Subject: Welding arm for our frame cells

We build welding cells for shops that make racks, gates and tubular furniture. We want a six-axis MIG welding arm of our own, complete with wire feeder and torch. The control cabinet, welding source, gas and wire drum will stand beside it. We expect to need 400 a year.

The arm has to carry 6 kg at its tool flange and reach 1450 mm from the base axis to the wrist centre. One arm serves tables on both sides, so the base must swing through at least 300°. Between seams we need 200°/s from the first three axes and 300°/s from the last three. The torch must weld right round a pipe stub in one pass, and the arm must return to a taught point within ±0.1 mm. We weld at up to 300 A and feed up to 15 m of 1.2 mm wire a minute.

Much of the work is inside frames. Cables that hang beside the torch catch on clamps and spoil the wire feed, so please deal with that. There is spatter and grinding dust everywhere, and the wrist should meet IP65.

Our floor plates have M16 anchors on a 300 mm square. Our tools need a 66 mm flange face with a 45 mm bore, six M4 threads on a 56 mm circle and a 6 mm dowel on the same circle. Supply is three-phase 220 V, 3 kVA. The arm should weigh no more than 200 kg, for our small fork truck.

It will work in a fenced cell and has to satisfy ISO 10218-1. If the base or shoulder runs past its travel at full speed, we want to replace a cheap part and not the arm.

We are aiming at a works cost of 7,000 dollars for the arm with feeder and torch, without the cabinet. How and where it is made is up to you.

---

**What the welding asks for**

The worst static case is the arm stretched out level with 6 kg at the flange on top of the torch. The flange is then 1422 mm from the shoulder axis, so the payload alone takes 6 × 9.81 × 1.422 = 84 N m. The arm's own links make up most of the rest. I estimate 470 N m at J2, 149 at J3, 16 at J4 and 14 at J5. The second case is a runaway at 228°/s into the end of travel, estimated at 510 J at J1 and 370 J at J2.

**Keeping the torch cable out of the frame**

A cable slung outside the forearm is cheap and lets J4 and J6 be small, but it swings with the torch where the clamps are. I run the 22 mm cable through J4, between two fork arms and through J6. That makes both reducers large-bore units. J4's plastic tube has a 46 mm bore, which leaves 12 mm round the cable for the wrist leads.

The cable ends in a rotary joint in the torch mount, so J6 can turn ±360° without twisting it. The feeder sits behind the elbow, in line with J4, which keeps the wire's path short, and straight as far as the fork.

**Link lengths and materials**

J2 stands 160 mm ahead of J1, the lower arm is 582 mm, and the wrist lies 200 mm above and 680 mm ahead of J3. That gives 160 + 582 + √(200² + 680²) = 1451 mm. A lower arm of 580 mm would leave the reach 1 mm short.

One kilogram at the wrist costs J2 9.81 × 1.29 = 12.7 N m. Elbow, forearm and wrist housing are therefore A356 aluminium. Base, turret and lower arm are ductile iron, which has more than twice the modulus. An aluminium lower arm would relieve J2, but would need a larger section for the same stiffness.

**Base, shoulder and elbow drives**

Cycloidal reducers carry these joints on their own bearings. J1's motor on the axis would block the harness, so it stands 96 mm to the side and drives a hollow unit through 28 and 68 teeth, 79 to 1 in all. The gear mesh has 0.14 mm of backlash. At full reach that is 0.14 / 68 / 32.54 × 1451 = 0.09 mm of play.

J1 and J2 use the same 1.5 kW motor.

| Axis | Needed, N m | Rated / peak, N m | Speed |
|---|---|---|---|
| J1 | about 850 to reach speed in 0.3 s | 440 / 1225 | 228°/s |
| J2 | 470 | 412 / 1029 | 228°/s |
| J3 | 149 | 167 / 412 | 285°/s |
| J4 | 16 | 56 / 170 | 407°/s |
| J5 | 14 | 34 / 74 | 352°/s |
| J6 | 6, with 6 kg held 100 mm off axis | 15 / 25 | 360°/s |

J2 is over its reducer's rating when stretched out with full load. The motor is not the limit: 7.2 × 105 = 756 N m before losses. The 412 N m rating stands for 6000 hours at 15 rpm. At a constant 470 N m that falls to 6000 × (412/470)^(10/3) = 3900 hours. A larger reducer or a balancer would cure it, at more cost and mass. This stays open: J2's mean torque over real welding cycles must be worked out before release, and if it passes 412 N m, one of the two must go in.

**A wrist with a hole through it**

Motors at the elbow with nested shafts would fill J4's bore. I put the J5 and J6 motors in the fork's root and run one belt of 3 mm pitch down each arm. The fork is 208 mm wide over its covers. A single arm would be slimmer, but would have to hold both belts and carry the wrist from one side. Here J5's reducer locates the wrist, and a thin bearing on a trunnion supports the other side.

J6's belt turns a mitre pair, then 21 and 64 teeth, then a 30 to 1 strain-wave unit. The order matters. The contact tip stands 147 × sin 35° = 84 mm off J6's axis. With the spur gears last, their 0.12 mm of backlash would show as 0.12 / 32 × 84 = 0.3 mm at the tip. Ahead of the reducer it is a thirtieth of that.

**Ends of travel that bend**

A rigid stop would send the blow into reducers and castings. At J1 a pin on the turret meets the finger of an S355 block in the base. The finger is 24 × 20 mm and is struck 60 mm above its root, so it yields at 20 × 24² / 4 × 355 / 60 = 17 kN, hardens to about 23 kN and absorbs the energy over about 25 mm. At J2 a 30 mm S355 post does the same at about 30 kN. Both can be replaced from outside, but a fully bent finger leans over one of its two screws and has to be cut back first. J3 has only a safety-rated soft limit.

**Harness and welding current**

Eight lines go up J1's tube. Their squared diameters add up to 583, against 38² = 1444 for the liner, so 40% is filled and there is room to twist. Bows behind J2 and J3 take up the bending.

Welding current stays out of the base and lower arm. The user's lead comes to a socket on the feeder's nylon frame, and a 70 mm² lead goes on from there. A nylon pinion and a phenolic flange at the wrist keep the current off the feed motor and the arm.

**Making 400 a year**

Die-casting tools for links of this size would not pay back at 400 a year, and weldments would need long fixtures for curved hollow shapes. The links and fork covers are sand-cast and milled at the joints. Flat covers and motor plates are laser-cut, and the feeder case is bent sheet. Shafts and flanges are turned, with gears hobbed where needed. Motors, reducers, belts, mitre gears, feed unit and torch are bought.

The A356 is used as cast, so screw loads on it are limited. The forearm's root screws are drawn up to 7 kN on washers, and J5's output screws to 6 kN on a steel ring.

**Building and servicing it**

The stop block goes into the base first. The turret, with J1's reducer under it, is lowered on and screwed from below, and the cable tube follows. Then come J1's motor, the J2 drive, the lower arm, the elbow with its drives, the forearm, the wrist and the wrist motors. Feeder and torch go on near the end, before the last covers close.

J1 and J2's leads end in plugs behind a panel, so the harness can be made and tested on the bench. The elbow's rear cover is split, and comes off sideways with the feeder in place. Gauge pins set each axis to zero.

**Check against the brief**

- Payload 6 kg: met for holding, within peak torque at every axis; J2 exceeds its continuous rating when stretched, and its acceleration there is to be tested.
- Reach 1450 mm: met, 1451.
- Base swing 300°: met, 340°.
- Speeds of 200 and 300°/s: met as top speeds, at least 228 and 352°/s. One case is to be tested: lifting the full load stretched out at 200°/s takes 470 × 3.49 = 1640 W before losses, and J2's motor is rated at 1500 W. Its curve must show 5.6 N m at 3500 rpm for as long as the lift lasts, or J2 needs a larger motor. Acceleration must ease off toward full speed, as motor torque falls.
- Welding round a pipe: met, 720° at J6.
- Repeatability ±0.1 mm: to be tested.
- 300 A: met by rating for the torch (350 A), socket (400 A) and rotary joint (500 A). The torch cable's heating inside the arm is to be tested.
- Wire at 15 m/min: met, about 18.
- Free cables: none beside the torch. The user's welding lead and wire conduit still run outside to the feeder and must be tied up clear.
- Wrist IP65: to be tested, as is the sealing of the other covers against dust and spatter.
- Floor and tool interfaces: met, with 18 mm holes on a 300 mm square, and a 66 mm face, 45 mm bore, six M4 and a 6 mm dowel on 56 mm.
- 220 V, 3 kVA: to be tested. The axis motors' ratings add up to 4.45 kW, so they cannot all work at full power together. The controller must cap their combined draw by gentler acceleration, which lengthens some moves between seams. That doesn't help in a steady lift: stretched out with full load, J2 and J3 at 200°/s together take (470 + 149) × 3.49 = 2160 W before losses, or about 2700 W at the motor shafts, which motor and driver losses can take past 3 kVA. The draw must be worked out, then tested; if it is over, J2 needs a balancer, or the buyer must be asked for a larger supply.
- Mass 200 kg: not yet shown, about 179 kg. Another 8 kg for harness and grease would still leave it under 190, but the first arm must be weighed. Safe lifting is missed: there are no lifting eyes, so the arm has to be slung, and could tip or slip out. Before release the turret must get threaded bosses for eyes; their place, and how the arm is folded to hang upright, have to be worked out from its centre of mass. The model lacks these bosses.
- ISO 10218-1: missed as yet, since it asks for provisions for lifting and the turret has no bosses for eyes. The rest is to be assessed, with J3's soft limit in view.
- Cheap part after an overrun: designed in; the stops and the change of a bent J1 finger are to be tested. If J1's motor still pushes at its peak, it adds 1225 / 0.166 = 7400 N against the finger's mean of about 20 kN. The bend then grows from 25 to about 40 mm, so the finger must first be worked out for about 800 J, and J2's post likewise with its own motor's push.
- 7,000 dollars: not costed. Bought parts and castings must be quoted before release. Sand castings, flat laser-cut covers, bought drives and the shared large motor help to keep the cost down.

design.py (build123d, millimetres) builds the pieces and their assembly, and ends with product, the parts list, where each made piece names the folder of its shop programs. Its other words: bodies: what moves as one, the first standing still; joins: how the copies of a body hold; joints: a tree, each at 0 in the pose drawn; couples: gears, screws, belts and cables; cables: drawn only; order: each copy with the way it comes from, and how far; show: about six seconds of the product at work; stands: false if it is held, hung or bolted down; mounted: what a wall, door or bench holds; yearly: how many are made in a year; spec: the ratings, loads, sizes and flows of such a product; drives: what moves each axis; tools: tool points with their payload. Part 1 of 7:

FILE: design.py
"""Six-axis hollow-wrist MIG welding robot: reach 1450, payload 6 kg."""
import math
from collections import namedtuple
from functools import cache

from build123d import *


# ---------------------------------------------------------------- axes
SHOULDER_X, SHOULDER_Z = 160, 450
ARM_LENGTH, ELBOW_RISE, FOREARM_LENGTH, FLANGE_X = 582, 200, 680, 131
J2_ANGLE, J3_ANGLE, J5_ANGLE = 6, 8, 45  # forward and down from the upright arm and the level forearm
STOCK = 3  # machining stock on the castings
PITCH = {3: 0.5, 4: 0.7, 5: 0.8, 6: 1, 8: 1.25, 10: 1.5, 12: 1.75, 14: 2, 32: 1.5}
PLUG_D, PLUG_PITCH, PLUG_RING = 10, 1, 1  # grease plugs DIN 908 M10 x 1, each on a copper ring
CLEAR = {3: 3.4, 4: 4.5, 5: 5.5, 6: 6.6, 8: 9, 10: 11, 12: 13.5, 14: 15.5}
HEAD = {3: 5.5, 4: 7, 5: 8.5, 6: 10, 8: 13, 10: 16, 12: 18, 14: 21}
KEY = {3: 2.5, 4: 3, 5: 4, 6: 5, 8: 6, 10: 8, 12: 10, 14: 12}
PILOT_PLAY, PRESS, LIGHT_PRESS = 0.04, 0.02, 0.01  # the play comes off each spigot; a large and a small bearing are pressed in by so much
LEAD_IN, FINE_LEAD_IN = 0.5, 0.3
SEAL_ENTRY, SEAL_ENTRY_LENGTH = 3.5, 5  # a shaft that enters against a lip starts so much thinner, on a 20 degree cone (DIN 3760)
# Mastering: with an axis at zero, a gauge pin passes a reamed hole in one of its links and enters a hole in line with it in the other (at J4, a slot and a notch). J2's has the longer way to go.
GAUGE_PIN, J2_GAUGE_PIN = 3, 6
CORD, THIN_CORD, GROOVE_DEPTH, GROOVE_WIDTH = 2, 1.5, 0.8, 1.35  # O-rings, and their grooves in cords: 20% of squeeze, 73% filled
RING_SEAT = GROOVE_DEPTH * CORD

FLOOR = Location()
ARM = Pos(SHOULDER_X, 0, SHOULDER_Z) * Rot(0, J2_ANGLE, 0)  # origin on J2, z toward J3
ELBOW = ARM * Pos(0, 0, ARM_LENGTH) * Rot(0, J3_ANGLE, 0) * Pos(0, 0, ELBOW_RISE)  # origin on J4 above J3, x along J4
WRIST = ELBOW * Pos(FOREARM_LENGTH, 0, 0) * Rot(0, J5_ANGLE, 0)  # origin at the wrist centre, x along J6


# ---------------------------------------------------------------- drawing aids
# A sketch across X has the coordinates (y, z), across Y (x, z), across Z (x, y).
# An outline runs anticlockwise through corners (u, v) or (u, v, radius), and round circles Round(u, v, radius); a hollow one has a negative radius.
Round = namedtuple("Round", "u v r")
# Machined features. way: the side that the tool comes from; floor, top: coordinates along that axis.
Land = namedtuple("Land", "way outline floor top")
Seat = namedtuple("Seat", "way points d floor top fit", defaults=[False])
Holes = namedtuple("Holes", "way points d top depth kind fine", defaults=["drill", None])  # kind: drill, ream, tap (blind) or tap through; fine: its pitch, if not the usual one
UNIT = {"X": Vector(1, 0, 0), "Y": Vector(0, 1, 0), "Z": Vector(0, 0, 1)}
CUT, KEEP = Mode.SUBTRACT, Mode.INTERSECT
CENTRE = [(0, 0)]


def spot(axis, u, v, h):
    return Vector({"X": (h, u, v), "Y": (u, h, v), "Z": (u, v, h)}[axis])


def sense(way):
    return 1 if way[0] == "+" else -1


def facing(way, at, h):
    """The place whose z points along way, on the point at of the face h."""
    return Location(Plane(spot(way[1], *at, h), UNIT["Y" if way[1] == "X" else "X"], UNIT[way[1]] * sense(way)))


def polar(r, angle, at=(0, 0)):
    return at[0] + r * math.cos(math.radians(angle)), at[1] + r * math.sin(math.radians(angle))


def ring(d, count, start=0, at=(0, 0)):
    return [polar(d / 2, start + 360 * k / count, at) for k in range(count)]


def grid(us, vs):
    return [(u, v) for u in us for v in vs]


def rectangle(u0, u1, v0, v1, r=0):
    return [(u0, v0, r), (u1, v0, r), (u1, v1, r), (u0, v1, r)]


def octagon(size, corner):
    a, b = size / 2, size / 2 - corner
    return [(a, -b), (a, b), (b, a), (-b, a), (-a, b), (-a, -b), (-b, -a), (b, -a)]


def both_sides(half):
    """An outline that is symmetric about v = 0, from its upper half."""
    return [*half, *[Round(p.u, -p.v, p.r) if isinstance(p, Round) else (p[0], -p[1], *p[2:]) for p in half[::-1] if p[1]]]


def slot(a, b, width):
    return [Round(*a, width / 2), Round(*b, width / 2)]


def arcs(outline, inset=0):
    """Start, middle and end of the arc at each corner, with the outline drawn in by inset."""
    radii, sides, found = [p.r if isinstance(p, Round) else 0 for p in outline], [], []
    for p, q, a, b in zip(outline, outline[1:] + outline[:1], radii, radii[1:] + radii[:1]):
        normal = math.atan2(q[1] - p[1], q[0] - p[0]) - math.acos((a - b) / math.dist(p[:2], q[:2]))
        sides.append((normal, p[0] * math.cos(normal) + p[1] * math.sin(normal) + a - inset))
    for p, (a, da), (b, db) in zip(outline, sides[-1:] + sides, sides):
        turn = (b - a) % math.tau
        if isinstance(p, Round):
            r, (u, v) = p.r - inset, p[:2]
        else:
            way = 1 if turn < math.pi else -1
            r = way * max(p[2] - way * inset, 1) if len(p) > 2 and p[2] else 0
            u = ((da - r) * math.sin(b) - (db - r) * math.sin(a)) / math.sin(b - a)
            v = ((db - r) * math.cos(a) - (da - r) * math.cos(b)) / math.sin(b - a)
        turn -= math.tau * (r < 0)
        found.append([(u + r * math.cos(a + turn * f), v + r * math.sin(a + turn * f)) for f in (0, 0.5, 1)])
    return found


def sketch(axis, outline, h, inset=0):
    corners, edges = [[spot(axis, *p, h) for p in arc] for arc in arcs(outline, inset)], []
    for (a, middle, b), following in zip(corners, corners[1:] + corners[:1]):
        edges += [Edge.make_three_point_arc(a, middle, b)] if a != b else []
        edges += [Edge.make_line(b, following[0])] if b != following[0] else []
    return Face(Wire(edges))


def prism(axis, outline, start, end, mode=Mode.ADD, inset=0):
    extrude(sketch(axis, outline, start, inset), end - start, dir=UNIT[axis], mode=mode)


def drafted(axis, outline, levels, mode=Mode.ADD):
    """A loft through levels (height, inset) or (height, inset, edge radius), of one outline or of one for each level."""
    outlines = outline if isinstance(outline[0], list) else [outline] * len(levels)
    solid = Solid.make_loft([sketch(axis, shape, *level[:2]).outer_wire() for shape, level in zip(outlines, levels)], ruled=True)
    for h, _, r in (level for level in levels if len(level) > 2):
        solid = solid.fillet(r, [e for e in solid.edges() if all(abs((e @ f).dot(UNIT[axis]) - h) < 1e-4 for f in (0, 0.5, 1))])
    add(solid, mode=mode)


def turned(axis, profile, at=(0, 0), mode=Mode.ADD):
    """Revolves an outline of (radius, height) about the axis through at."""
    side = UNIT["Y" if axis == "X" else "X"]
    plane = Plane(spot(axis, *at, 0), side, side.cross(UNIT[axis]))
    revolve(plane * sketch("Z", profile, 0), Axis(plane.origin, UNIT[axis]), mode=mode)


def rods(axis, points, d, start, end, mode=Mode.ADD):
    add([Solid.make_cylinder(d / 2, abs(end - start), Plane(spot(axis, *p, min(start, end)), z_dir=UNIT[axis])) for p in points], mode=mode)


def blend(radius, *near):
    """Rounds the edges nearest to these points, or else the inside corners that the last feature made."""
    fillet([edges().sort_by_distance(p)[0] for p in near] or edges(Select.NEW), radius)


def pitch_of(holes):
    return holes.fine or PITCH.get(holes.d)


def tap_drill(holes):
    return round(holes.d - pitch_of(holes) + 0.01, 1)


def grease_port(name, way, at, face, depth):
    """A spot face, the plug's thread, and the way on to the gear room."""
    return {f"{name} face": Seat(way, [at], 16, face, face + 5 * sense(way)), f"{name} way": Holes(way, [at], 5, face, depth), f"{name} thread": Holes(way, [at], PLUG_D, face, 10, "tap", PLUG_PITCH)}


def ring_seat(way, at, bore, face):
    """The recess for an O-ring of this bore, which the mating face squeezes."""
    return Seat(way, [at], bore + 2 * CORD, face - RING_SEAT * sense(way), face)


def dowel_hole(way, at, dowel, face):
    """Takes half the dowel's length."""
    return Holes(way, [at], dowel.d, face, dowel.length / 2, "ream")


def machine(features):
    """Cuts lands, seats and holes. A blind thread is drilled three pitches deeper; a seat that fits has a lead-in."""
    for f in features.values():
        axis, s = f.way[1], sense(f.way)
        if isinstance(f, Land):
            prism(axis, f.outline, f.floor, f.top, CUT)
        elif isinstance(f, Seat):
            rods(axis, f.points, f.d, f.floor, f.top, CUT)
            for p in f.points if f.fit else []:
                add(Solid.make_cone(f.d / 2 - LEAD_IN, f.d / 2 + LEAD_IN, 2 * LEAD_IN, Plane(facing(f.way, p, f.top - 2 * s * LEAD_IN))), mode=CUT)
        else:
            rods(axis, f.points, f.d, f.top - s * f.depth, f.top + s, CUT)
            if f.kind == "tap":
                rods(axis, f.points, tap_drill(f), f.top - s * (f.depth + 3 * pitch_of(f)), f.top, CUT)


def gear_outline(module, teeth, backlash, pitch_radius=None):
    """Half a 20 degree involute tooth, from root to tip, as (radius, half angle)."""
    r = pitch_radius or module * teeth / 2
    base, root, tip = r * math.cos(math.radians(20)), r - 1.25 * module, r + module
    involute = lambda radius: math.tan(math.acos(min(base / radius, 1))) - math.acos(min(base / radius, 1))
    half = lambda radius: (math.pi * module / 2 - backlash) / (2 * r) + involute(r) - involute(radius)
    foot = root + 0.3 * module
    return [(root, half(foot) + 0.25 * module / root), *[(radius, half(radius)) for radius in (foot + (tip - foot) * k / 4 for k in range(5))]]


def gear_sketch(module, teeth, z, backlash):
    """Spur teeth across Z, the first on +x."""
    flank, edges = gear_outline(module, teeth, backlash * module), []
    at = lambda k, side, r, a: Vector(*polar(r, 360 * k / teeth + side * math.degrees(a)), z)
    for k in range(teeth):
        up, down = [at(k, -1, *p) for p in flank], [at(k, 1, *p) for p in flank[::-1]]
        edges += [Edge.make_spline(up), Edge.make_line(up[-1], down[0]), Edge.make_spline(down), Edge.make_line(down[-1], at(k + 1, -1, *flank[0]))]
    return Face(Wire(edges))


# Of the module, on each wheel. J1's mesh has 0.14, of which hardening may take 0.05. Behind their reducers the gears leave 0.02 of play at the wire for J6, and 0.09 at full reach for J1.
BACKLASH, J1_WHEEL_BACKLASH, J1_PINION_BACKLASH = 0.06, 0.02, 0.05


# ---------------------------------------------------------------- bought drives
# AC servo motors with brake and absolute encoder. IEC faces: pilot and screw circle by frame. Lengths count back from the flange.
Motor = namedtuple("Motor", "frame pilot circle screw flange body brake cap shaft shaft_length plugs")
MOTOR_130 = Motor(130, 110, 145, 8, 13, 112, 148, 175, 22, 45, [(41, 34, 112), (157, 32, 78)])  # plugs: place, diameter, height
MOTOR_80 = Motor(80, 70, 90, 6, 9, 114, 150, 170, 19, 35, [(60, 18, 58), (160, 16, 46)])
MOTOR_400 = Motor(60, 50, 70, 5, 7, 84, 118, 140, 14, 30, [(30, 12, 42), (129, 12, 32)])
MOTOR_200 = Motor(60, 50, 70, 5, 7, 62, 94, 114, 14, 29, [(50, 12, 38), (102, 12, 38)])
MOTOR_100 = Motor(40, 30, 46, 4, 5, 82, 112, 130, 8, 25, [(70, 10, 30), (120, 10, 30)])
SHAFT_COLLAR, SHAFT_SHOULDER = 6, 10  # on the 130 and 80 frames the shaft is so much thicker, up to a shoulder so far before the flange

# Cycloidal reducers 40E and 20E. Heights count from the seat of the case flange toward the output. jacks: the case screws that have a jacking hole after them.
Cycloid = namedtuple("Cycloid", "flange_d flange body_d circle screw back front output_d output inner outer bolt tilt start grease jacks")
J2_REDUCER = Cycloid(190, 22, 160, 175, 8, 28, 44, 140, 51, 41.5, 48.5, 14, 16, 2, polar(53, -72), [-4])
J3_REDUCER = Cycloid(145, 11, 124, 133, 6, 24, 37, 105, 43, 31, 35.5, 10, -13, 13.5, polar(36, -78), [-1, -2])
CASE_SCREWS, BOLT_SPREAD, RECESS = 16, 35.5, 3
J2_FACE, J2_MOTOR_FACE, J3_FACE, J3_MOTOR_FACE = -50, 17, -50, 20
J2_AT, J3_AT = (SHOULDER_X, SHOULDER_Z), (0, -ELBOW_RISE)


def output_bolts(reducer, at=(0, 0)):
    return [polar(r, reducer.tilt + side + a, at) for side in (0, 180) for r, a in ((reducer.outer, -BOLT_SPREAD), (reducer.inner, 0), (reducer.outer, BOLT_SPREAD))]


# Hollow cycloidal reducer 50C at J1, with its centre gear
J1_CARRIER_D, J1_CASE_D, J1_FLANGE_D, J1_BORE = 150, 182, 222, 48
J1_CARRIER_Z, J1_CASE_Z, J1_FLANGE_Z, J1_GEAR_Z = 60, (68, 118), (84, 108), (120, 134)
J1_CARRIER_SCREWS, J1_CASE_SCREWS = ring(118, 9), ring(204, 8, 22.5)
J1_MODULE, J1_PINION_TEETH, J1_WHEEL_TEETH = 2, 28, 68
J1_MOTOR_AT, J1_MOTOR_FACE = (0, J1_MODULE * (J1_PINION_TEETH + J1_WHEEL_TEETH) / 2), 176
# The end screw and its washer, sunk in the pinion, draw it up against the shaft's shoulder; the recess ends 0.5 past the shaft
J1_PINION = dict(bottom=119.5, teeth_top=135, top=J1_MOTOR_FACE - SHAFT_SHOULDER, hub=42, recess=32, seat=J1_MOTOR_FACE - MOTOR_130.shaft_length - 0.5)
PINION_WASHER = CLEAR[6], 31, 4  # bore, diameter, thickness
J1_TUBE = dict(bore=40, d=45, flange=76, thick=5, top=165)
J1_TUBE_SCREWS, J1_SEAL, J1_SEAL_Z, DECK_RING = ring(62, 4, 45), (45, 62, 8), 146, 50
LINER_BORE, LINER_END = 38, 2  # a plastic liner stands out of the tube at both ends, so that the harness twists on no steel
J1_BEARING, J1_BEARING_Z = (55, 72, 9), 136  # the centre gear's upper bearing
J1_OUTLET_AT, J1_GAUGE_AT = polar(59, 220), polar(151.5, 135)  # old grease leaves through carrier and deck
HUB_RING, PORT_RING = 30, 14  # O-rings close each cycloidal output's bore and its grease way

# Strain wave units at J4, J5 and J6, each with its own crossed roller bearing
J4_UNIT = dict(seat=201, flange_d=147, flange=11, body_d=115, back=169, output_d=97, output=226, bore=52, shaft=60, end=119)
J4_CASE_SCREWS, J4_OUTPUT_SCREWS = ring(132, 12, 15), ring(80, 8, 22.5)
J4_TUBE = dict(bore=46, d=50, flange=62, thick=2, end=100)
J5_UNIT = dict(seat=74, flange_d=93, flange=6, body_d=72, front=63, output_d=58, output=52, back=84, shaft=10, end=99)
J5_AT = (FOREARM_LENGTH, 0)
J5_CASE_CIRCLE, J5_OUTPUT_SCREWS = 82, ring(32, 8, 22.5)
J6_UNIT = dict(seat=100, flange=16, body_d=96, back=93, recess=90, output_d=65, output=123, bore=45.5, shaft=54, end=70.5)
J6_OUTPUT_SCREWS = [polar(28, a) for a in (30, 150, 210, 330)]

# A pilot centres each link on its reducer, and one diamond pin clocks it; at: its place on the reducer's face
Dowel = namedtuple("Dowel", "d length at")
J1_DOWEL, J2_DOWEL, J3_DOWEL = Dowel(8, 16, polar(59, 20)), Dowel(8, 20, polar(50, 108)), Dowel(6, 16, polar(36, 102))
J4_DOWEL, J5_DOWEL, J6_DOWEL = Dowel(5, 16, (0, -40)), Dowel(4, 12, (24, 0)), Dowel(4, 10, (0, -28))
DIAMOND_PLAY, DIAMOND_LAND, DIAMOND_FLANK = 0.03, 0.25, 30  # what comes off the pin's free half; its two lands, in diameters; the slope of its flanks

# Toothed belts: pitch, belt teeth, motor pulley, driven pulley
Belt = namedtuple("Belt", "pitch teeth small large")
J4_BELT, J5_BELT, J6_BELT = Belt(5, 75, 36, 48), Belt(3, 221, 30, 30), Belt(3, 274, 30, 30)
BELT_WIDTH, PULLEY_WIDTH, PULLEY_FLANGE = 9, 12.6, 1.2
J4_BELT_X, WRIST_BELT_Y, WRIST_MOTOR_Z = 127, 92.5, 62


def belt_span(belt):
    """Distance between the two pulleys' axes."""
    step, free = (belt.large - belt.small) * belt.pitch / math.tau, (belt.teeth - (belt.small + belt.large) / 2) * belt.pitch
    return (free + math.sqrt(free**2 - 8 * step**2)) / 4


J4_MOTOR_AT, J4_MOTOR_FACE = (0, -belt_span(J4_BELT)), 106
J5_MOTOR_AT, J6_MOTOR_AT = [(FOREARM_LENGTH - math.sqrt(belt_span(belt) ** 2 - WRIST_MOTOR_Z**2), WRIST_MOTOR_Z) for belt in (J5_BELT, J6_BELT)]
WRIST_MOTOR_FACE, PLATE, PLATE_TRAVEL = 70, 5, 2
J4_PLATE_EARS, J5_PLATE_EARS, J6_PLATE_EARS = [(-44, 28), (44, 28)], [(-49, 0), (49, 0)], [(-40, -6), (40, -6)]
J4_PLATE = [(-31, -30, 6), (31, -30, 6), (52, 18, 6), (52, 38, 6), (-52, 38, 6), (-52, 18, 6)]
J5_PLATE = both_sides([(57, 8, 5), (32, 30, 5), (-32, 30, 5), (-57, 8, 5)])
J6_PLATE = [(-48, -14, 4), (-22, -23, 4), (22, -23, 4), (48, -14, 4), (48, 2, 4), (20, 22, 4), (-20, 22, 4), (-48, 2, 4)]


def moved(points, by):
    return [(u + by[0], v + by[1]) for u, v in points]


# ---------------------------------------------------------------- base
BASE_R, BASE_H, BASE_PARTING, BASE_WALL, DRUM_LIFT, BASE_BEVEL = 161, 140, 20, 10, 3, 4
DECK_UNDER, DECK_TOP, DECK_BOSS_R = 46, 57, 88
BOX_BACK, BOX_HALF, BOX_H = -280, 114, 134
BOX_PLAN = both_sides([(-80, 128), (-135, BOX_HALF, 40), (BOX_BACK - 5, BOX_HALF, 8)])
BOX_ROOM = rectangle(BOX_BACK + 14, -128, -102, 102, 10)
BOX_WINDOW, TUNNEL = rectangle(-92, 92, 22, 112, 10), rectangle(-55, 55, 10, DECK_UNDER - 1, 8)
# The cables lie side by side in a rubber clamp in the tunnel: (diameter, y)
CLAMP_X, CLAMP_THICK, CLAMP_Z, CLAMP_SQUEEZE = -149, 10, 29, 0.5
LANES = {"earth": (4, 52), "signal trunk": (10, 43), "J1 encoder": (6, 32), "J2 encoder": (6, 23), "power trunk": (13, 10.5), "J2 motor": (9, -3.5), "J1 motor": (9, -16.5), "gas": (8, -29), "grease": (8, -44)}
BATTERY_PLAN, BATTERY_H = rectangle(-276, -203, -95, 95, 3), 156
BATTERY_ROOM = rectangle(-264, -213, -80, 80, 6)
BATTERY_LID_SCREWS = grid((-269, -210), (-88, 88))
ANCHOR_SQUARE, FOOT_H, RIB_H = 300, 27, 52
ANCHOR_R = ANCHOR_SQUARE / math.sqrt(2)
FOOT_PLAN = both_sides([(258, 0, 14), (217, 40, 6), (130, 52)])
FOOT_HOLLOW = both_sides([(266, 26), (125, 45.5)])
FOOT_SLOPE = [(145, RIB_H + 2), (208, FOOT_H), (270, FOOT_H), (270, 70), (145, 70)]
FRONT_BOSS, FRONT_BOSS_H = rectangle(150, 166, -14, 14, 3), 29
CONNECTOR_PLATE, PANEL_SHEET, CONNECTOR_PLATE_SCREWS = rectangle(-106, 106, 8, 125, 5), 4, grid((-99, 0, 99), (15, 118))
COVER = 2  # flat steel covers
# The turret's stop pin meets a rubber pad on the finger of this block at 171 degrees each way. At full speed and reach the arm brings 510 J: the finger then yields at its root, deep in a well of the base,
# under 17 to 23 kN, and takes the blow in 25 mm and 25 degrees. That tilts the J2 reducer with 3.2 kN m at most, and pulls one screw with 24 kN. Only the block is renewed
STOP_X, STOP_THICK, STOP_HALF, STOP_FINGER, STOP_PLAY = -169, 20, 45, 12, 0.3
STOP_SEAT, STOP_FOOT, STOP_H, STOP_SCREW_Y = 65, 20, 85, 33
STOP_OUTLINE = [(-STOP_HALF, 0), (STOP_HALF, 0), (STOP_HALF, STOP_FOOT), (STOP_FINGER, STOP_FOOT, 6), (STOP_FINGER, STOP_H, 1), (-STOP_FINGER, STOP_H, 1), (-STOP_FINGER, STOP_FOOT, 6), (-STOP_HALF, STOP_FOOT)]
STOP_SCREWS, STOP_ENDS = grid([STOP_X], (-STOP_SCREW_Y, STOP_SCREW_Y)), (STOP_THICK / 2 - STOP_HALF, STOP_HALF - STOP_THICK / 2)
STOP_WELL, STOP_PAD, STOP_PAD_THICK = slot(*grid([STOP_X], STOP_ENDS), STOP_THICK + 2 * STOP_PLAY), rectangle(STOP_X - 9, STOP_X + 9, -11, 0, 1), 6
STOP_BOSS, STOP_BOSS_UNDER, STOP_BOSS_TOP = rectangle(-189, -140, -55, 55, 8), 50, 139
WELL_PLUG_THICK = 10  # foam keeps spatter out of the well, on both sides of the finger
BOTTOM_D, BOTTOM_SEAT, BOTTOM_SCREWS = 292, 6, ring(280, 4, 45)  # a cover under the harness
EARTH_AT, EARTH_FACE, EARTH_LUG = (-240, -68), 15, 1.7
DRAINS = ring(240, 4, 45)
BASE_CUTS = {
    "drains": Holes("+Z", DRAINS, 8.5, DECK_TOP, BASE_WALL + 1),
    "feet": Land("-Z", rectangle(-195, 195, -195, 195), 0, -8),
    "deck underside": Seat("-Z", CENTRE, 150, DECK_UNDER, DECK_UNDER - 5),
    "tube ring seat": ring_seat("-Z", (0, 0), DECK_RING, DECK_UNDER),
    "tube bore": Seat("-Z", CENTRE, J1_TUBE["d"], J1_CARRIER_Z + 5, DECK_UNDER + RING_SEAT, True),
    "tube threads": Holes("-Z", J1_TUBE_SCREWS, 4, DECK_UNDER, 9, "tap"),
    "carrier holes": Holes("-Z", J1_CARRIER_SCREWS, CLEAR[10], DECK_UNDER, 20),
    "anchor holes": Holes("-Z", ring(2 * ANCHOR_R, 4, 45), 18, 0, FOOT_H + 1),  # for M16 anchors
    "pin holes": Holes("-Z", ring(480, 4, 45), 6, 0, FOOT_H + 1),
    "cover seat": Seat("-Z", CENTRE, BOTTOM_D + 3, BOTTOM_SEAT, 0),
    "cover threads": Holes("-Z", BOTTOM_SCREWS, 4, BOTTOM_SEAT, 8, "tap"),
    "grease thread": Holes("-Z", [J1_OUTLET_AT], PLUG_D, DECK_UNDER, J1_CARRIER_Z - DECK_UNDER, "tap through", PLUG_PITCH),
    "rim": Seat("+Z", CENTRE, 330, BASE_H, BASE_H + 8),
    "deck boss": Seat("+Z", CENTRE, 190, J1_CARRIER_Z + 4, J1_CARRIER_Z + 9),
    "carrier seat": Seat("+Z", CENTRE, J1_CARRIER_D, J1_CARRIER_Z, J1_CARRIER_Z + 4, True),
    "carrier ring seat": ring_seat("+Z", (0, 0), DECK_RING, J1_CARRIER_Z),
    "port ring seat": ring_seat("+Z", J1_OUTLET_AT, PORT_RING, J1_CARRIER_Z),
    "dowel hole": dowel_hole("+Z", J1_DOWEL.at, J1_DOWEL, J1_CARRIER_Z),
    "gauge hole": Holes("+Z", [J1_GAUGE_AT], GAUGE_PIN, BASE_H, 8, "ream"),
    "earth face": Seat("+Z", [EARTH_AT], 16, EARTH_FACE, EARTH_FACE + 5),
    "earth thread": Holes("+Z", [EARTH_AT], 5, EARTH_FACE, EARTH_FACE - DRUM_LIFT, "tap through"),
    "lid face": Land("+Z", rectangle(-285, -195, -105, 105), BATTERY_H, BATTERY_H + 8),
    "lid threads": Holes("+Z", BATTERY_LID_SCREWS, 4, BATTERY_H, 9, "tap"),
    "stop well": Land("+Z", STOP_WELL, STOP_SEAT, BASE_H),
    "stop threads": Holes("+Z", STOP_SCREWS, 10, STOP_SEAT, STOP_SEAT - STOP_BOSS_UNDER + 1, "tap through"),
    "anchor faces": Seat("+Z", ring(2 * ANCHOR_R, 4, 45), 34, FOOT_H - 1.5, FOOT_H + 3),
    "plate face": Land("-X", rectangle(-125, 125, -5, BOX_H + 3), BOX_BACK, BOX_BACK - 10),
    "plate threads": Holes("-X", CONNECTOR_PLATE_SCREWS, 4, BOX_BACK, 8, "tap"),
}

# ---------------------------------------------------------------- turret
TURRET_DISC = [(0, J1_FLANGE_Z[1] - STOCK), (114, J1_FLANGE_Z[1] - STOCK), (114, 142), (153, 142), (156, 148), (155, 158, 2), (144, 162, 3), (142, 170, 3), (114, 236, 8), (0, 240)]
TURRET_DISC_ROOM = [(0, 160), (38, 160), (41, 156), (136, 156, 6), (107, 228, 8), (0, 230)]
GEAR_ROOM = [(0, 70), (88, 70), (88, 116), (78, 124), (76, 139, 4), (47, 139), (45, J1_BEARING_Z - STOCK), (21, J1_BEARING_Z - STOCK), (21, 165), (0, 165)]
TURRET_WALL, TURRET_TOP, SIDE_FACE = 9, 308, -163
SIDE_BOX = [(-127, 177, 4), (43, 177, 6), (116, 238, 6), (116, 282, 6), (47, TURRET_TOP + 1, 6), (-67, TURRET_TOP + 1, 4), (-90, 283, 3), (-127, 283, 4)]
SIDE_BOX_BACK = 26
REAR_BOX, REAR_BOX_Y = rectangle(-169, -70, 183, TURRET_TOP + STOCK + 1.5, 5), -134
REAR_BOX_CORNER = [(-180, -1), (-70, 30), (-70, 60), (-180, 60)]
TOP_OPENING = [(-153, -118, 6), (-85, -118, 6), (-85, -44, 6), (26, -44, 6), (26, 15, 6), (-80, 13, 6), (-153, -8, 6)]
TOP_COVER = [(-167, -135, 2), (-72, -135, 2), (-72, -58, 2), (34, -58, 2), (34, 25, 2), (-80, 25, 2), (-167, 2, 2)]
TOP_COVER_SCREWS = [(-160, -96), (-160, -12), (-79, -126), (-36, -51), (-60, 19)]
HARNESS_EXIT, HARNESS_EXIT_D = (2, -10), 35
# From here to the elbow four lines run in a spatter-proof wrap-round guard, which the grommet and the clips grip. Where each lies in it
BUNDLE_D, BUNDLE = 28, {"guard": (0, 0), "power trunk": polar(5.4, 0), "signal trunk": polar(6.9, 190), "gas": polar(8, 105), "earth": polar(9.5, 265)}
SIDE_COVER_SCREWS = [(-120, 184), (-120, 276), (10, 302), (109, 241), (39, 184)]
SIDE_COVER_HOLES, VENT_AT = [(52, 285), (90, 268)], (-27, 286)
RIM_PAD, RIM_PAD_HOLES = rectangle(-44, 16, 153, 180, 4), [(-31, 164), (1, 164)]
BOSS_R, UPRIGHT_HALF = 98, 52
# The J2 stop post meets two faces that point at the axis, so that it strikes them square: a ledge behind the boss, and a tooth on the near wall before it. Their angles count from +x toward +z.
REAR_STOP, FRONT_STOP, STOP_REACH, TOOTH_Y = 218, -30.5, 126, -38
UPRIGHT = [(40, 204), (174, 204, 3), (220, 378), (200, 430), polar(80, REAR_STOP, J2_AT), (*polar(STOP_REACH, REAR_STOP, J2_AT), 3), (38, 302, 60)]
TOOTH = [(190, 320), (*polar(STOP_REACH, FRONT_STOP, J2_AT), 3), polar(90, FRONT_STOP, J2_AT), (190, 386)]
J2_GAUGE, GAUGE_RIB_D, GAUGE_RIB_Y = polar(103, 135), 18, (-35, 10)  # from J2, in a rib behind the boss that the post passes
UPRIGHT_SLANT = [(56, 200), (J2_MOTOR_FACE + 1, 352), (J2_MOTOR_FACE + 1, 440), (80, 440), (80, 200)]
WINDOW = [(-43, 213, 3), (43, 213, 3), (9, 350), (9, 372, 3), (-43, 372, 3)]
WINDOW_BACK = [(260, 200), (260, 380), (78, 380), (50, 300, 30), (50, 246, 8), (110, 246, 12), (128, 200)]
MOTOR_BAY = rectangle(-190, 69, J1_MOTOR_FACE - 3.5, 400, 5)
MOTOR_BAY_Y, MOTOR_PAD, MOTOR_PAD_END = 27, rectangle(-66, 66, 153, J1_MOTOR_FACE, 4), 163
MOTOR_LAND = rectangle(-58, 58, 37, 156, 10)
HUB_FLATS = 220
# A hardened pin is pressed into the peg under the upright, and stands out of it down to the base's rim.
PEG_AT, PEG_D, PEG_FACE, PEG_TAPER, PEG_TOP = (166, 0), 26, 153, 188, 208
STOP_PIN, STOP_PIN_Z = Dowel(16, 50, PEG_AT), BASE_H + 1
SIDE_BOX_DRAFT = 3.2  # by which the box grows toward the parting
GROMMET_Y, GROMMET_DOWN, GROMMET_SIZE = -135, 32, (56, 48, 3)
SHOULDER_SLOPE = math.degrees(math.atan2(SIDE_BOX[4][1] - SIDE_BOX[3][1], SIDE_BOX[3][0] - SIDE_BOX[4][0]))
GROMMET_PLACE = (Pos(SIDE_BOX[4][0], SIDE_FACE - STOCK, SIDE_BOX[4][1]) * Rot(0, SHOULDER_SLOPE, 0) * Rot(math.degrees(math.atan2(SIDE_BOX_DRAFT, STOCK - SIDE_FACE)), 0, 0)
                 * Pos(GROMMET_DOWN, GROMMET_Y - SIDE_FACE + STOCK, 0))
TURRET_GLAND_AT, TURRET_GLAND_FACE, CONDUIT_CLAMP_AT = (-105, 240), -166, (-152, 287)
# The harness ends in two plugs behind a panel in the far wall, from which short tails go on to the J1 and J2 motors. The plugs pass the J1 tube, and the panel's window
LEAD_PANEL_AT, LEAD_PANEL_Y, LEAD_PANEL, LEAD_PANEL_SHEET = (-98, 236), 30, (26, 48), 3
LEAD_PANEL_SCREWS, LEAD_SOCKETS_AT = grid((-20, 20), (-43, 43)), grid([0], (-19, 19))
LEAD_PAD, LEAD_LAND, LEAD_WINDOW = (rectangle(LEAD_PANEL_AT[0] - u, LEAD_PANEL_AT[0] + u, LEAD_PANEL_AT[1] - v, LEAD_PANEL_AT[1] + v, r) for u, v, r in ((*LEAD_PANEL, 5), (30, 52, 11), (18, 38, 11)))
TURRET_EARTH_AT, TURRET_EARTH_FACE = (-68, -30), 159
TURRET_CUTS = {
    "case face": Seat("-Z", CENTRE, 290, J1_FLANGE_Z[1], J1_FLANGE_Z[1] - 6),
    "case seat": Seat("-Z", CENTRE, J1_CASE_D, J1_CASE_Z[1] + 1, J1_FLANGE_Z[1], True),
    "bearing face": Seat("-Z", CENTRE, 96, J1_BEARING_Z, J1_BEARING_Z - 5),
    "bearing seat": Seat("-Z", CENTRE, J1_BEARING[1], J1_BEARING_Z + J1_BEARING[2], J1_BEARING_Z, True),
    "seal bore": Seat("-Z", CENTRE, J1_SEAL[1], J1_SEAL_Z + J1_SEAL[2], J1_BEARING_Z + J1_BEARING[2], True),
    "tube hole": Seat("-Z", CENTRE, 48, J1_TUBE["top"] + LINER_END + 1, J1_SEAL_Z + J1_SEAL[2]),
    "case threads": Holes("-Z", J1_CASE_SCREWS, 10, J1_FLANGE_Z[1], 19, "tap"),
    "peg face": Seat("-Z", [PEG_AT], PEG_D + 2, PEG_FACE, STOP_PIN_Z),
    "stop pin hole": Holes("-Z", [PEG_AT], STOP_PIN.d - PRESS, PEG_FACE, STOP_PIN_Z + STOP_PIN.length - PEG_FACE, "ream"),
    "J1 gauge hole": Holes("-Z", [J1_GAUGE_AT], GAUGE_PIN, TURRET_DISC[2][1], 19, "ream"),
    "top face": Land("+Z", [(-180, -144), (-66, -144, 11), (-66, -64, 11), (37, -64, 11), (37, 34, 11), (-180, 34)], TURRET_TOP, TURRET_TOP + 8),
    "top threads": Holes("+Z", TOP_COVER_SCREWS, 4, TURRET_TOP, 14, "tap"),
    "J1 motor face": Land("+Z", rectangle(-59, 59, 36, 175, 11), J1_MOTOR_FACE, J1_MOTOR_FACE + 6),
    "J1 motor pilot": Seat("+Z", [J1_MOTOR_AT], MOTOR_130.pilot, J1_MOTOR_FACE - 7, J1_MOTOR_FACE, True),
    "pinion well": Seat("+Z", [J1_MOTOR_AT], 64, J1_CASE_Z[1] + 0.5, J1_MOTOR_FACE - 18),
    "J1 motor threads": Holes("+Z", ring(MOTOR_130.circle, 4, 45, J1_MOTOR_AT), 8, J1_MOTOR_FACE, 14, "tap"),
    "grommet way": Seat("+Z", [(round(GROMMET_PLACE.position.X) - 1, GROMMET_Y)], 30, 284, TURRET_TOP),
    **grease_port("J2 fill", "+Z", (SHOULDER_X, -16.5), SHOULDER_Z + BOSS_R - 3, 22),
    **grease_port("J1 fill", "+Z", (-50, -15), TURRET_DISC_ROOM[2][1] - 1, 18),  # under the top cover
    **grease_port("J1 vent", "+Y", (J1_MOTOR_AT[0], 163), MOTOR_PAD_END - 1, 22),
    "earth face": Seat("+Z", [TURRET_EARTH_AT], 16, TURRET_EARTH_FACE, TURRET_EARTH_FACE + 5),
    "earth thread": Holes("+Z", [TURRET_EARTH_AT], 5, TURRET_EARTH_FACE, 9, "tap"),
    "conduit clamp thread": Holes("-Y", [CONDUIT_CLAMP_AT], 5, REAR_BOX_Y, 12, "tap through"),
    "side face": Land("-Y", rectangle(-140, 130, 145, 320), SIDE_FACE, SIDE_FACE - 8),
    "side threads": Holes("-Y", SIDE_COVER_SCREWS, 4, SIDE_FACE, 9, "tap"),
    "pad threads": Holes("-Y", RIM_PAD_HOLES, 6, SIDE_FACE, 10, "tap"),
    "J2 case face": Seat("-Y", [J2_AT], 204, J2_FACE, J2_FACE - 8),
    "J2 case seat": Seat("-Y", [J2_AT], J2_REDUCER.body_d, J2_FACE + J2_REDUCER.back + 2, J2_FACE, True),
    "J2 case threads": Holes("-Y", ring(J2_REDUCER.circle, CASE_SCREWS, J2_REDUCER.start, J2_AT), 8, J2_FACE, 16, "tap"),
    "J2 motor face": Seat("+Y", [J2_AT], 204, J2_MOTOR_FACE, J2_MOTOR_FACE + 14),
    "J2 motor pilot": Seat("+Y", [J2_AT], MOTOR_130.pilot, 0, J2_MOTOR_FACE, True),
    "J2 motor threads": Holes("+Y", ring(MOTOR_130.circle, 4, 45, J2_AT), 8, J2_MOTOR_FACE, 14, "tap"),
    "J2 gauge hole": Holes("+Y", moved([J2_GAUGE], J2_AT), J2_GAUGE_PIN, GAUGE_RIB_Y[1], GAUGE_RIB_Y[1] - GAUGE_RIB_Y[0] + 1, "ream"),
    "lead panel face": Land("+Y", LEAD_LAND, LEAD_PANEL_Y, LEAD_PANEL_Y + STOCK + 1),
    "lead window": Land("+Y", LEAD_WINDOW, SIDE_BOX_BACK - TURRET_WALL - 2, LEAD_PANEL_Y),
    "lead panel threads": Holes("+Y", moved(LEAD_PANEL_SCREWS, LEAD_PANEL_AT), 4, LEAD_PANEL_Y, 8, "tap"),
    "gland face": Seat("-X", [TURRET_GLAND_AT], 46, TURRET_GLAND_FACE, TURRET_GLAND_FACE - 6),
    "gland thread": Holes("-X", [TURRET_GLAND_AT], 32, TURRET_GLAND_FACE, 12, "tap through"),
}

# ---------------------------------------------------------------- lower arm
J3_HUB, HUB_R = (0, ARM_LENGTH), (80, 63)
ARM_PLAN = [Round(0, 0, HUB_R[0]), (57, 125, 400), (45, 330, 1200), Round(*J3_HUB, HUB_R[1]), (-68, 450, 1000), (-100, 165, 900)]
CROWN_PLAN = [*ARM_PLAN[:3], Round(*J3_HUB, 48), *ARM_PLAN[4:]]  # the crown narrows toward J3
ARM_PARTING, ARM_SHOULDER, ARM_CROWN, ARM_CHAMFER, ARM_WALL = -130, -152, -191, 38, 7.5
J2_HUB_FACE, J3_HUB_FACE = J2_FACE - J2_REDUCER.output + RECESS, J3_FACE - J3_REDUCER.output + RECESS
J2_POCKET, J3_POCKET, J2_RIM, J3_RIM, ARM_BACK = -120, -115, -149, -133, -121
ARM_SIDE_VIEW = [(J2_RIM, -100), (J2_HUB_FACE + STOCK, -100), (J2_HUB_FACE + STOCK, 84, 20), (ARM_BACK, 165, 150), (ARM_BACK, 670), (J3_RIM, 670),
                 (J3_RIM, 560, 30), (ARM_CROWN - 9, 499), (ARM_CROWN - 9, 114), (J2_RIM, 22, 30)]
ARM_FLOOR = [(-220, -100), (J2_POCKET - STOCK, -100), (J2_POCKET - STOCK, 72, 4), (-110, 86, 6), (ARM_BACK - ARM_WALL, 163, 150),
             (ARM_BACK - ARM_WALL, 670), (-220, 670)]
ARM_LIP = rectangle(-56, 16, 60, 91, 6)
WINDOW_W, WINDOW_SPAN, WINDOWS_AT = 52, 50, [(2, 240), (-8, 400)]  # the harness enters and leaves at their far ends, clear of the feeder with J3 right back
ARM_WINDOWS = [slot((x, z - WINDOW_SPAN / 2), (x, z + WINDOW_SPAN / 2), WINDOW_W) for x, z in WINDOWS_AT]
ARM_CLAMP_HOLES, BLIND_CLAMP_HOLE = [(-22, 113), (-38, 298), (-16, 466), (0, 484)], (-42, 127)
ARM_TOOLING = ARM_CLAMP_HOLES[:3]  # in the back wall, for the mill's fixture
ARM_CLIP_SCREW, ARM_CLIP_SEAT = (-15, 266), ARM_CROWN + 19  # straight under the lower window
POCKET_BOSS_AT, POCKET_BOSS_H = (-37, 524), 3
# A solid post stands in a deep socket of the arm's back, where a column ties both walls together. Its buffer meets the turret at -93 and 141.5 degrees. At full speed and reach the arm brings 370 J:
# the post then yields at the socket's mouth, under 30 to 43 kN, bends by 11 degrees, and stops the arm by -99 or 148 degrees. Only the post is renewed; a set screw in its groove keeps it in
POST_AT, POST_D, POST_SOCKET, POST_LENGTH, POST_BUFFER = polar(115, 118), 30, 50, 60, (22, 28, 20)
POST_BOSS_D, POST_GROOVE_AT, POST_GROOVE, POST_GROOVE_D = 54, 35, 7, 27
POST_COLUMN = [(-105, 80), Round(*POST_AT, POST_BOSS_D / 2), Round(*BLIND_CLAMP_HOLE, 8), (-105, 122)]
POST_SCREW_AT, POST_SCREW_MOUTH = (J2_HUB_FACE - POST_GROOVE_AT, POST_AT[1]), -91
HUB_LUG, HUB_LUG_Y = rectangle(42, 54, 508, 552, 3), -103
J3_GAUGE, J3_GAUGE_RIB, J3_GAUGE_RIB_Y = (-8, -81), rectangle(-16, 0, 495, 507, 3), -58  # from J3; the rib ends just before the elbow's lug
ARM_EARTH_AT, ARM_EARTH_FACE = (-36, 192), ARM_BACK + 2
J2_GREASE_AT, J3_GREASE_AT = J2_REDUCER.grease, moved([J3_REDUCER.grease], J3_HUB)[0]
J2_SEAT, J3_SEAT = J2_HUB_FACE - RECESS, J3_HUB_FACE - RECESS
WASHER_PLATE_T, WASHER_PLATE_W = 3, 26
ARM_CUTS = {
    "tooling holes": Holes("+Y", ARM_TOOLING, CLEAR[6], ARM_BACK + 18, 32),
    "J2 face": Land("+Y", rectangle(-110, 100, -95, 134), J2_HUB_FACE, J2_HUB_FACE + 8),
    "J2 recess": Seat("+Y", CENTRE, J2_REDUCER.output_d, J2_SEAT, J2_HUB_FACE, True),
    "J3 face": Seat("+Y", [J3_HUB], 136, J3_HUB_FACE, J3_HUB_FACE + 8),
    "J3 recess": Seat("+Y", [J3_HUB], J3_REDUCER.output_d, J3_SEAT, J3_HUB_FACE, True),
    "J2 bolt holes": Holes("+Y", output_bolts(J2_REDUCER), CLEAR[14], J2_SEAT, 24),
    "J3 bolt holes": Holes("+Y", output_bolts(J3_REDUCER, J3_HUB), CLEAR[10], J3_SEAT, 27),
    "J2 hub ring seat": ring_seat("+Y", (0, 0), HUB_RING, J2_SEAT),
    "J3 hub ring seat": ring_seat("+Y", J3_HUB, HUB_RING, J3_SEAT),
    "J2 port ring seat": ring_seat("+Y", J2_GREASE_AT, PORT_RING, J2_SEAT),
    "J3 port ring seat": ring_seat("+Y", J3_GREASE_AT, PORT_RING, J3_SEAT),
    "J2 grease thread": Holes("+Y", [J2_GREASE_AT], PLUG_D, J2_SEAT - RING_SEAT, 21, "tap through", PLUG_PITCH),
    "J3 grease thread": Holes("+Y", [J3_GREASE_AT], PLUG_D, J3_SEAT - RING_SEAT, 24, "tap through", PLUG_PITCH),
    "earth face": Seat("+Y", [ARM_EARTH_AT], 16, ARM_EARTH_FACE, ARM_EARTH_FACE + 5),
    "earth thread": Holes("+Y", [ARM_EARTH_AT], 5, ARM_EARTH_FACE, 10, "tap through"),
    "J2 dowel hole": dowel_hole("+Y", J2_DOWEL.at, J2_DOWEL, J2_SEAT),
    "J3 dowel hole": dowel_hole("+Y", *moved([J3_DOWEL.at], J3_HUB), J3_DOWEL, J3_SEAT),
    "post socket": Seat("+Y", [POST_AT], POST_D, J2_HUB_FACE - POST_SOCKET, J2_HUB_FACE, True),
    "post screw thread": Holes("-X", [POST_SCREW_AT], 6, POST_SCREW_MOUTH, POST_AT[0] - POST_D / 2 + 1 - POST_SCREW_MOUTH, "tap through"),
    "clip face": Seat("+Y", [ARM_CLIP_SCREW], 16, ARM_CLIP_SEAT, ARM_CLIP_SEAT + STOCK + 1),
    "clip thread": Holes("+Y", [ARM_CLIP_SCREW], 6, ARM_CLIP_SEAT, 10, "tap"),
    "boss thread": Holes("+Y", [POCKET_BOSS_AT], 6, ARM_BACK, ARM_WALL + POCKET_BOSS_H + 1, "tap through"),
    "J2 gauge hole": Holes("+Y", [J2_GAUGE], J2_GAUGE_PIN, J2_HUB_FACE, 7, "ream"),
    "J3 gauge hole": Holes("+Y", moved([J3_GAUGE], J3_HUB), GAUGE_PIN, J3_GAUGE_RIB_Y, 8, "ream"),
    "J2 pocket floor": Seat("-Y", CENTRE, 132, J2_POCKET, J2_POCKET - 30),
    "J3 pocket floor": Seat("-Y", [J3_HUB], 88, J3_POCKET, J3_POCKET - 20),
    "clamp threads": Holes("-Y", ARM_CLAMP_HOLES, 6, ARM_CROWN, 12, "tap through"),
    "blind clamp thread": Holes("-Y", [BLIND_CLAMP_HOLE], 6, ARM_CROWN, 16, "tap"),
}

# ---------------------------------------------------------------- elbow
ELBOW_BACK, ELBOW_FRONT, BARREL_R, ELBOW_WALL = 25, 221, (76, 81), 7
J3_BOSS_R, BRACKET_SEAT, LOBE_FRONT, ELBOW_SHEET = 76, -121, 147, 3

NECK = [(ELBOW_BACK - STOCK, -20), (ELBOW_BACK - STOCK, BRACKET_SEAT + STOCK), (-66, BRACKET_SEAT + STOCK, 4), (-66, -200), (66, -222), (154, -150, 8), (154, -80, 45), (215, -48), (215, -20)]
NECK_SECTION = [(-68, -15), (-52, -112, 150), (-50, -290), (J3_MOTOR_FACE, -290), (J3_MOTOR_FACE, -218, 20), (51, -135, 30), (68, -15)]
NECK_POCKET = [(LOBE_FRONT, -40), (LOBE_FRONT, -126, 5), (52, -126, 8), (40, -240), (230, -240), (230, -40)]
LOBE_ROOM = [(-44, -118, 14), (44, -118, 14), (61, -20), (-61, -20)]
BARREL_ROOM = [(0, -20), (63, -20), (63, 36), (69, 44), (72, 172, 6), (54.5, 178), (54.5, J4_UNIT["seat"] + STOCK), (71.5, J4_UNIT["seat"] + STOCK), (71.5, 260), (0, 260)]
TOP_PADS, TOP_PAD_HALF, TOP_PAD_Z = [(37, 54), (106, 123)], 35, 89
COVER_LUG_D, COVER_LUG_END = 20, 44  # round the middle screw of each half of the rear cover
ELBOW_GLAND_AT, ELBOW_GLAND_FACE, GLAND_PAD, GLAND_PLATE_T = (88, -81), -77, 62, 3
GLAND_PLATE_SCREWS = grid((-24, 24), (-24, 24))
J4_LUG_STEP, J4_LUG_NOSE = 219, 223  # the cast back of the fork passes the cast nose 3 clear
J4_LUG, J4_LUG_HALF = [(140, -97), (J4_LUG_STEP, -96, 2), (J4_LUG_STEP, -90), (J4_LUG_NOSE, -90, 1.5), (J4_LUG_NOSE, -83, 1.5), (215, -83), (215, -70), (140, -70)], 22
J3_LUG, J3_LUG_Y = rectangle(-16, 24, -297, -266, 3), (-50, -36)
POINTER = rectangle(200, ELBOW_FRONT, -7, 7, 3)
FAR_COVER_SCREWS, NEAR_COVER_SCREWS = ([polar(70, 90 + side * a) for a in (15, 58, 95)] for side in (-1, 1))
REAR_COVER_SCREWS = FAR_COVER_SCREWS + NEAR_COVER_SCREWS
BRACKET_SCREWS, BRACKET_DOWEL = grid((-56, -32), (-30, 28)), Dowel(5, 12, grid([-44], (-42, 14)))  # two dowels keep the feeder clear of the lower arm
BRACKET_DOWEL_HOLES = BRACKET_DOWEL.d, BRACKET_DOWEL.d + 0.3  # in the bracket: the first dowel places it, the second only keeps it from turning
ELBOW_EARTH_AT = (-36, 44)  # beside the bracket
BELT_WINDOW_AT, BELT_WINDOW_D, BELT_WINDOW_Y = (124, -88), 26, 55.5  # to guide the J4 belt onto the motor's pulley and to try its tension
TAB, TAB_FACE = (18, 14, 2), -78
ELBOW_CUTS = {
    "J3 case face": Seat("-Y", [J3_AT], 160, J3_FACE, J3_FACE - 10),
    "J3 case seat": Seat("-Y", [J3_AT], J3_REDUCER.body_d, J3_FACE + J3_REDUCER.back + 2, J3_FACE, True),
    "J3 case threads": Holes("-Y", ring(J3_REDUCER.circle, CASE_SCREWS, J3_REDUCER.start, J3_AT), 6, J3_FACE, 16, "tap"),
    "J3 gauge hole": Holes("-Y", moved([J3_GAUGE], J3_AT), GAUGE_PIN, J3_LUG_Y[0], J3_LUG_Y[1] - J3_LUG_Y[0] + 1, "ream"),
    "gland face": Land("-Y", rectangle(50, 126, -120, -43), ELBOW_GLAND_FACE, ELBOW_GLAND_FACE - 6),
    "gland way": Seat("-Y", [ELBOW_GLAND_AT], 36, -42, ELBOW_GLAND_FACE),
    "gland threads": Holes("-Y", moved(GLAND_PLATE_SCREWS, ELBOW_GLAND_AT), 4, ELBOW_GLAND_FACE, 9, "tap"),
    "gauge slot": Land("-Y", slot((209, 0), (ELBOW_FRONT + 3, 0), GAUGE_PIN), TAB_FACE, -BARREL_R[1] - 3),
    "J3 motor face": Seat("+Y", [J3_AT], 116, J3_MOTOR_FACE, 60),
    "J3 motor pilot": Seat("+Y", [J3_AT], MOTOR_80.pilot, 2, J3_MOTOR_FACE, True),
    "J3 motor threads": Holes("+Y", ring(MOTOR_80.circle, 4, 45, J3_AT), 6, J3_MOTOR_FACE, 13, "tap"),
    "belt window": Seat("+Y", [BELT_WINDOW_AT], BELT_WINDOW_D, 45, 63),
    "front face": Seat("+X", CENTRE, 165, ELBOW_FRONT, ELBOW_FRONT + 6),
    "J4 flange pocket": Seat("+X", CENTRE, J4_UNIT["flange_d"] + 2, J4_UNIT["seat"], ELBOW_FRONT),
    "J4 case seat": Seat("+X", CENTRE, J4_UNIT["body_d"], J4_UNIT["back"] + 2, J4_UNIT["seat"], True),
    "J4 case threads": Holes("+X", J4_CASE_SCREWS, 5, J4_UNIT["seat"], 12, "tap"),
    "bracket seat": Land("-X", rectangle(-75, 75, BRACKET_SEAT, BRACKET_SEAT + 21), ELBOW_BACK, -70),
    "rear face": Land("-X", rectangle(-86, 86, BRACKET_SEAT + 1, 86), ELBOW_BACK, ELBOW_BACK - 6),
    "rear threads": Holes("-X", REAR_COVER_SCREWS, 4, ELBOW_BACK, 9, "tap"),
    "plate pads": Land("-X", rectangle(-54, 54, -68, -42, 11), J4_MOTOR_FACE + PLATE, ELBOW_BACK),
    "plate threads": Holes("-X", moved(J4_PLATE_EARS, J4_MOTOR_AT), 6, J4_MOTOR_FACE + PLATE, 13, "tap"),
    **grease_port("J3 fill", "-X", (-16, J3_AT[1]), 3 - J3_BOSS_R, 35),
    "top pads": Land("+Z", rectangle(30, 130, -38, 38), TOP_PAD_Z, TOP_PAD_Z + 6),
    "bracket threads": Holes("+Z", BRACKET_SCREWS, 6, BRACKET_SEAT, 11, "tap"),
    "dowel holes": Holes("+Z", BRACKET_DOWEL.at, BRACKET_DOWEL.d, BRACKET_SEAT, 7, "ream"),
    "earth thread": Holes("+Z", [ELBOW_EARTH_AT], 5, BRACKET_SEAT, 9, "tap"),
}

# ---------------------------------------------------------------- forearm
DISC_R, DISC_BACK, DISC_FRONT = 80, 223, 253
FORK_HALF, TIP_R, FORK_RIM = 89, 63, 7
GASKET, GASKET_FREE = 1, 1.5  # foam, squeezed by a third down to the steel rings round the screws
FORK_OUTLINE = [(227, 12, 2), (432, 12, 40), (612, -29, 70), Round(*J5_AT, TIP_R), (638, 57.5, 90), (447, 102, 40), (293, 102, 25), (227, 77, 2)]
FORK_SCREWS = [(233, 18), (405, 17.5), (626, -34), (735.5, -14), (650, 54.5), (425, 96.5), (233, 73)]
FORK_GAP, TIP_GAP, FORK_WEB, TIP_WEB = 60, 64, 67, 72
GUSSET = [(245, -44), (345, -26, 500), (470, -22, 500), (590, -24), (590, 30), (245, 30)]
UNDER_ARCH = [(DISC_FRONT, -100), (780, -100), (780, 130), (490, 130), (490, 60, 4), (442, 23, 20), (DISC_FRONT, 23, 3)]
TIP_GAP_PLAN = both_sides([(780, TIP_GAP), (640, TIP_GAP), (625, FORK_GAP - 2)])
# The eight root screws bear through hardened washers on one milled plane: six on a boss under the arch, two on a pad in the motor room. The side of one long cutter makes it from below
ROOT_SEAT, ROOT_WASHER, ROOT_CUTTER, ROOT_BOSS, ROOT_PAD = 262, 1, 20, (32, 48), rectangle(-26, 26, 20, 46, 3)
ROOT_SLOTS = [slot(*grid([ROOT_SEAT + ROOT_CUTTER / 2], (-half, half)), ROOT_CUTTER) for half in (48, 21)]
GUSSET_BLEND = 12
MOTOR_ROOM = [(262, 29, 2.5), (440, 29, 14), (483, 63, 4), (483, 86, 4), (446, 95, 20), (294, 95, 14), (262, 83, 4)]
J5_WINDOW = rectangle(J5_MOTOR_AT[0] - 42, J5_MOTOR_AT[0] + 36, 29.5, 94, 4)
J6_WINDOW = rectangle(J6_MOTOR_AT[0] - 32, J6_MOTOR_AT[0] + 26, 29.5, 86, 4)
FORK_WINDOWS = [(1, J5_WINDOW), (-1, J6_WINDOW), (1, rectangle(268, 339, 31, 82, 8)), (-1, rectangle(378, 440, 36, 90, 8))]  # for the motors, their encoders' ends and a hand at their plugs
LEAD_SLOT = rectangle(268, 296, -16, 16, 6)
# A window in the motor room's front wall lets a straight driver reach the two upper root screws; a rubber plug closes it
ACCESS, ACCESS_WINDOW, ACCESS_THICK = Pos(455, 0, 37) * Rot(0, -38, 0), rectangle(-14, 14, -22, 22, 5), 6
FORK_EARTH_AT, FORK_EARTH_FACE = (252, 66), FORK_WEB - 1  # under the far cover
# A rubber clamp in the cable bore holds the leads round the torch cable: (diameter, angle)
LEAD_CLAMP_THICK, LEAD_CIRCLE, TORCH_CABLE_D = 6, 34, 22
WRIST_LEADS = {"J5 motor": (6, 0), "J6 motor": (6, 28), "J6 encoder": (5, 60), "J5 encoder": (5, 90), "earth": (4, 118), "shock sensor": (3, -30)}
# Where the motors' leads pass the slot, and which way they head; silicone closes it round them
SLOT_CROSSINGS = {"J5 motor": (285, 12, 26, (0.8, 0, 0.6)), "J5 encoder": (283, -5.5, 26, (0.85, -0.2, 0.45)), "J6 motor": (279, 5, 26, (0.55, -0.3, 0.78)), "J6 encoder": (271.5, 10.5, 26, (0.5, 0.15, 0.85)),
                  "earth": (273, -8, 26, (0.5, 0, 0.85))}
# The J5 reducer's own bearing locates the wrist. This one is tight on the trunnion, and slides in an H7 seat that is bored in line with the reducer's
SUPPORT_BEARING, SUPPORT_Y, SUPPORT_FLOAT = (60, 78, 10), -66, 0.5
J5_GAUGE_R = TIP_R - FORK_RIM / 2  # through the far rim, under the gasket
TAB_AT, TAB_SCREW = (DISC_BACK + 10, 0), (-2, 0)
COVER_FLANGE, COVER_CROWN, COVER_WALL = 3, 14, 3
COVER_OUTLINE = [(*FORK_OUTLINE[0][:2], 22), *FORK_OUTLINE[1:-1], (*FORK_OUTLINE[-1][:2], 22)]
COVER_FLUTES, FLUTE_D = [*zip(FORK_SCREWS[1:-1], (90, 55, 166, -92, -90))], 10  # a flute runs up the bevel from each screw along the edge, in this direction
FORK_TOOLING = [(245, 52), (470, 75)]  # under the covers, for the mill's fixture
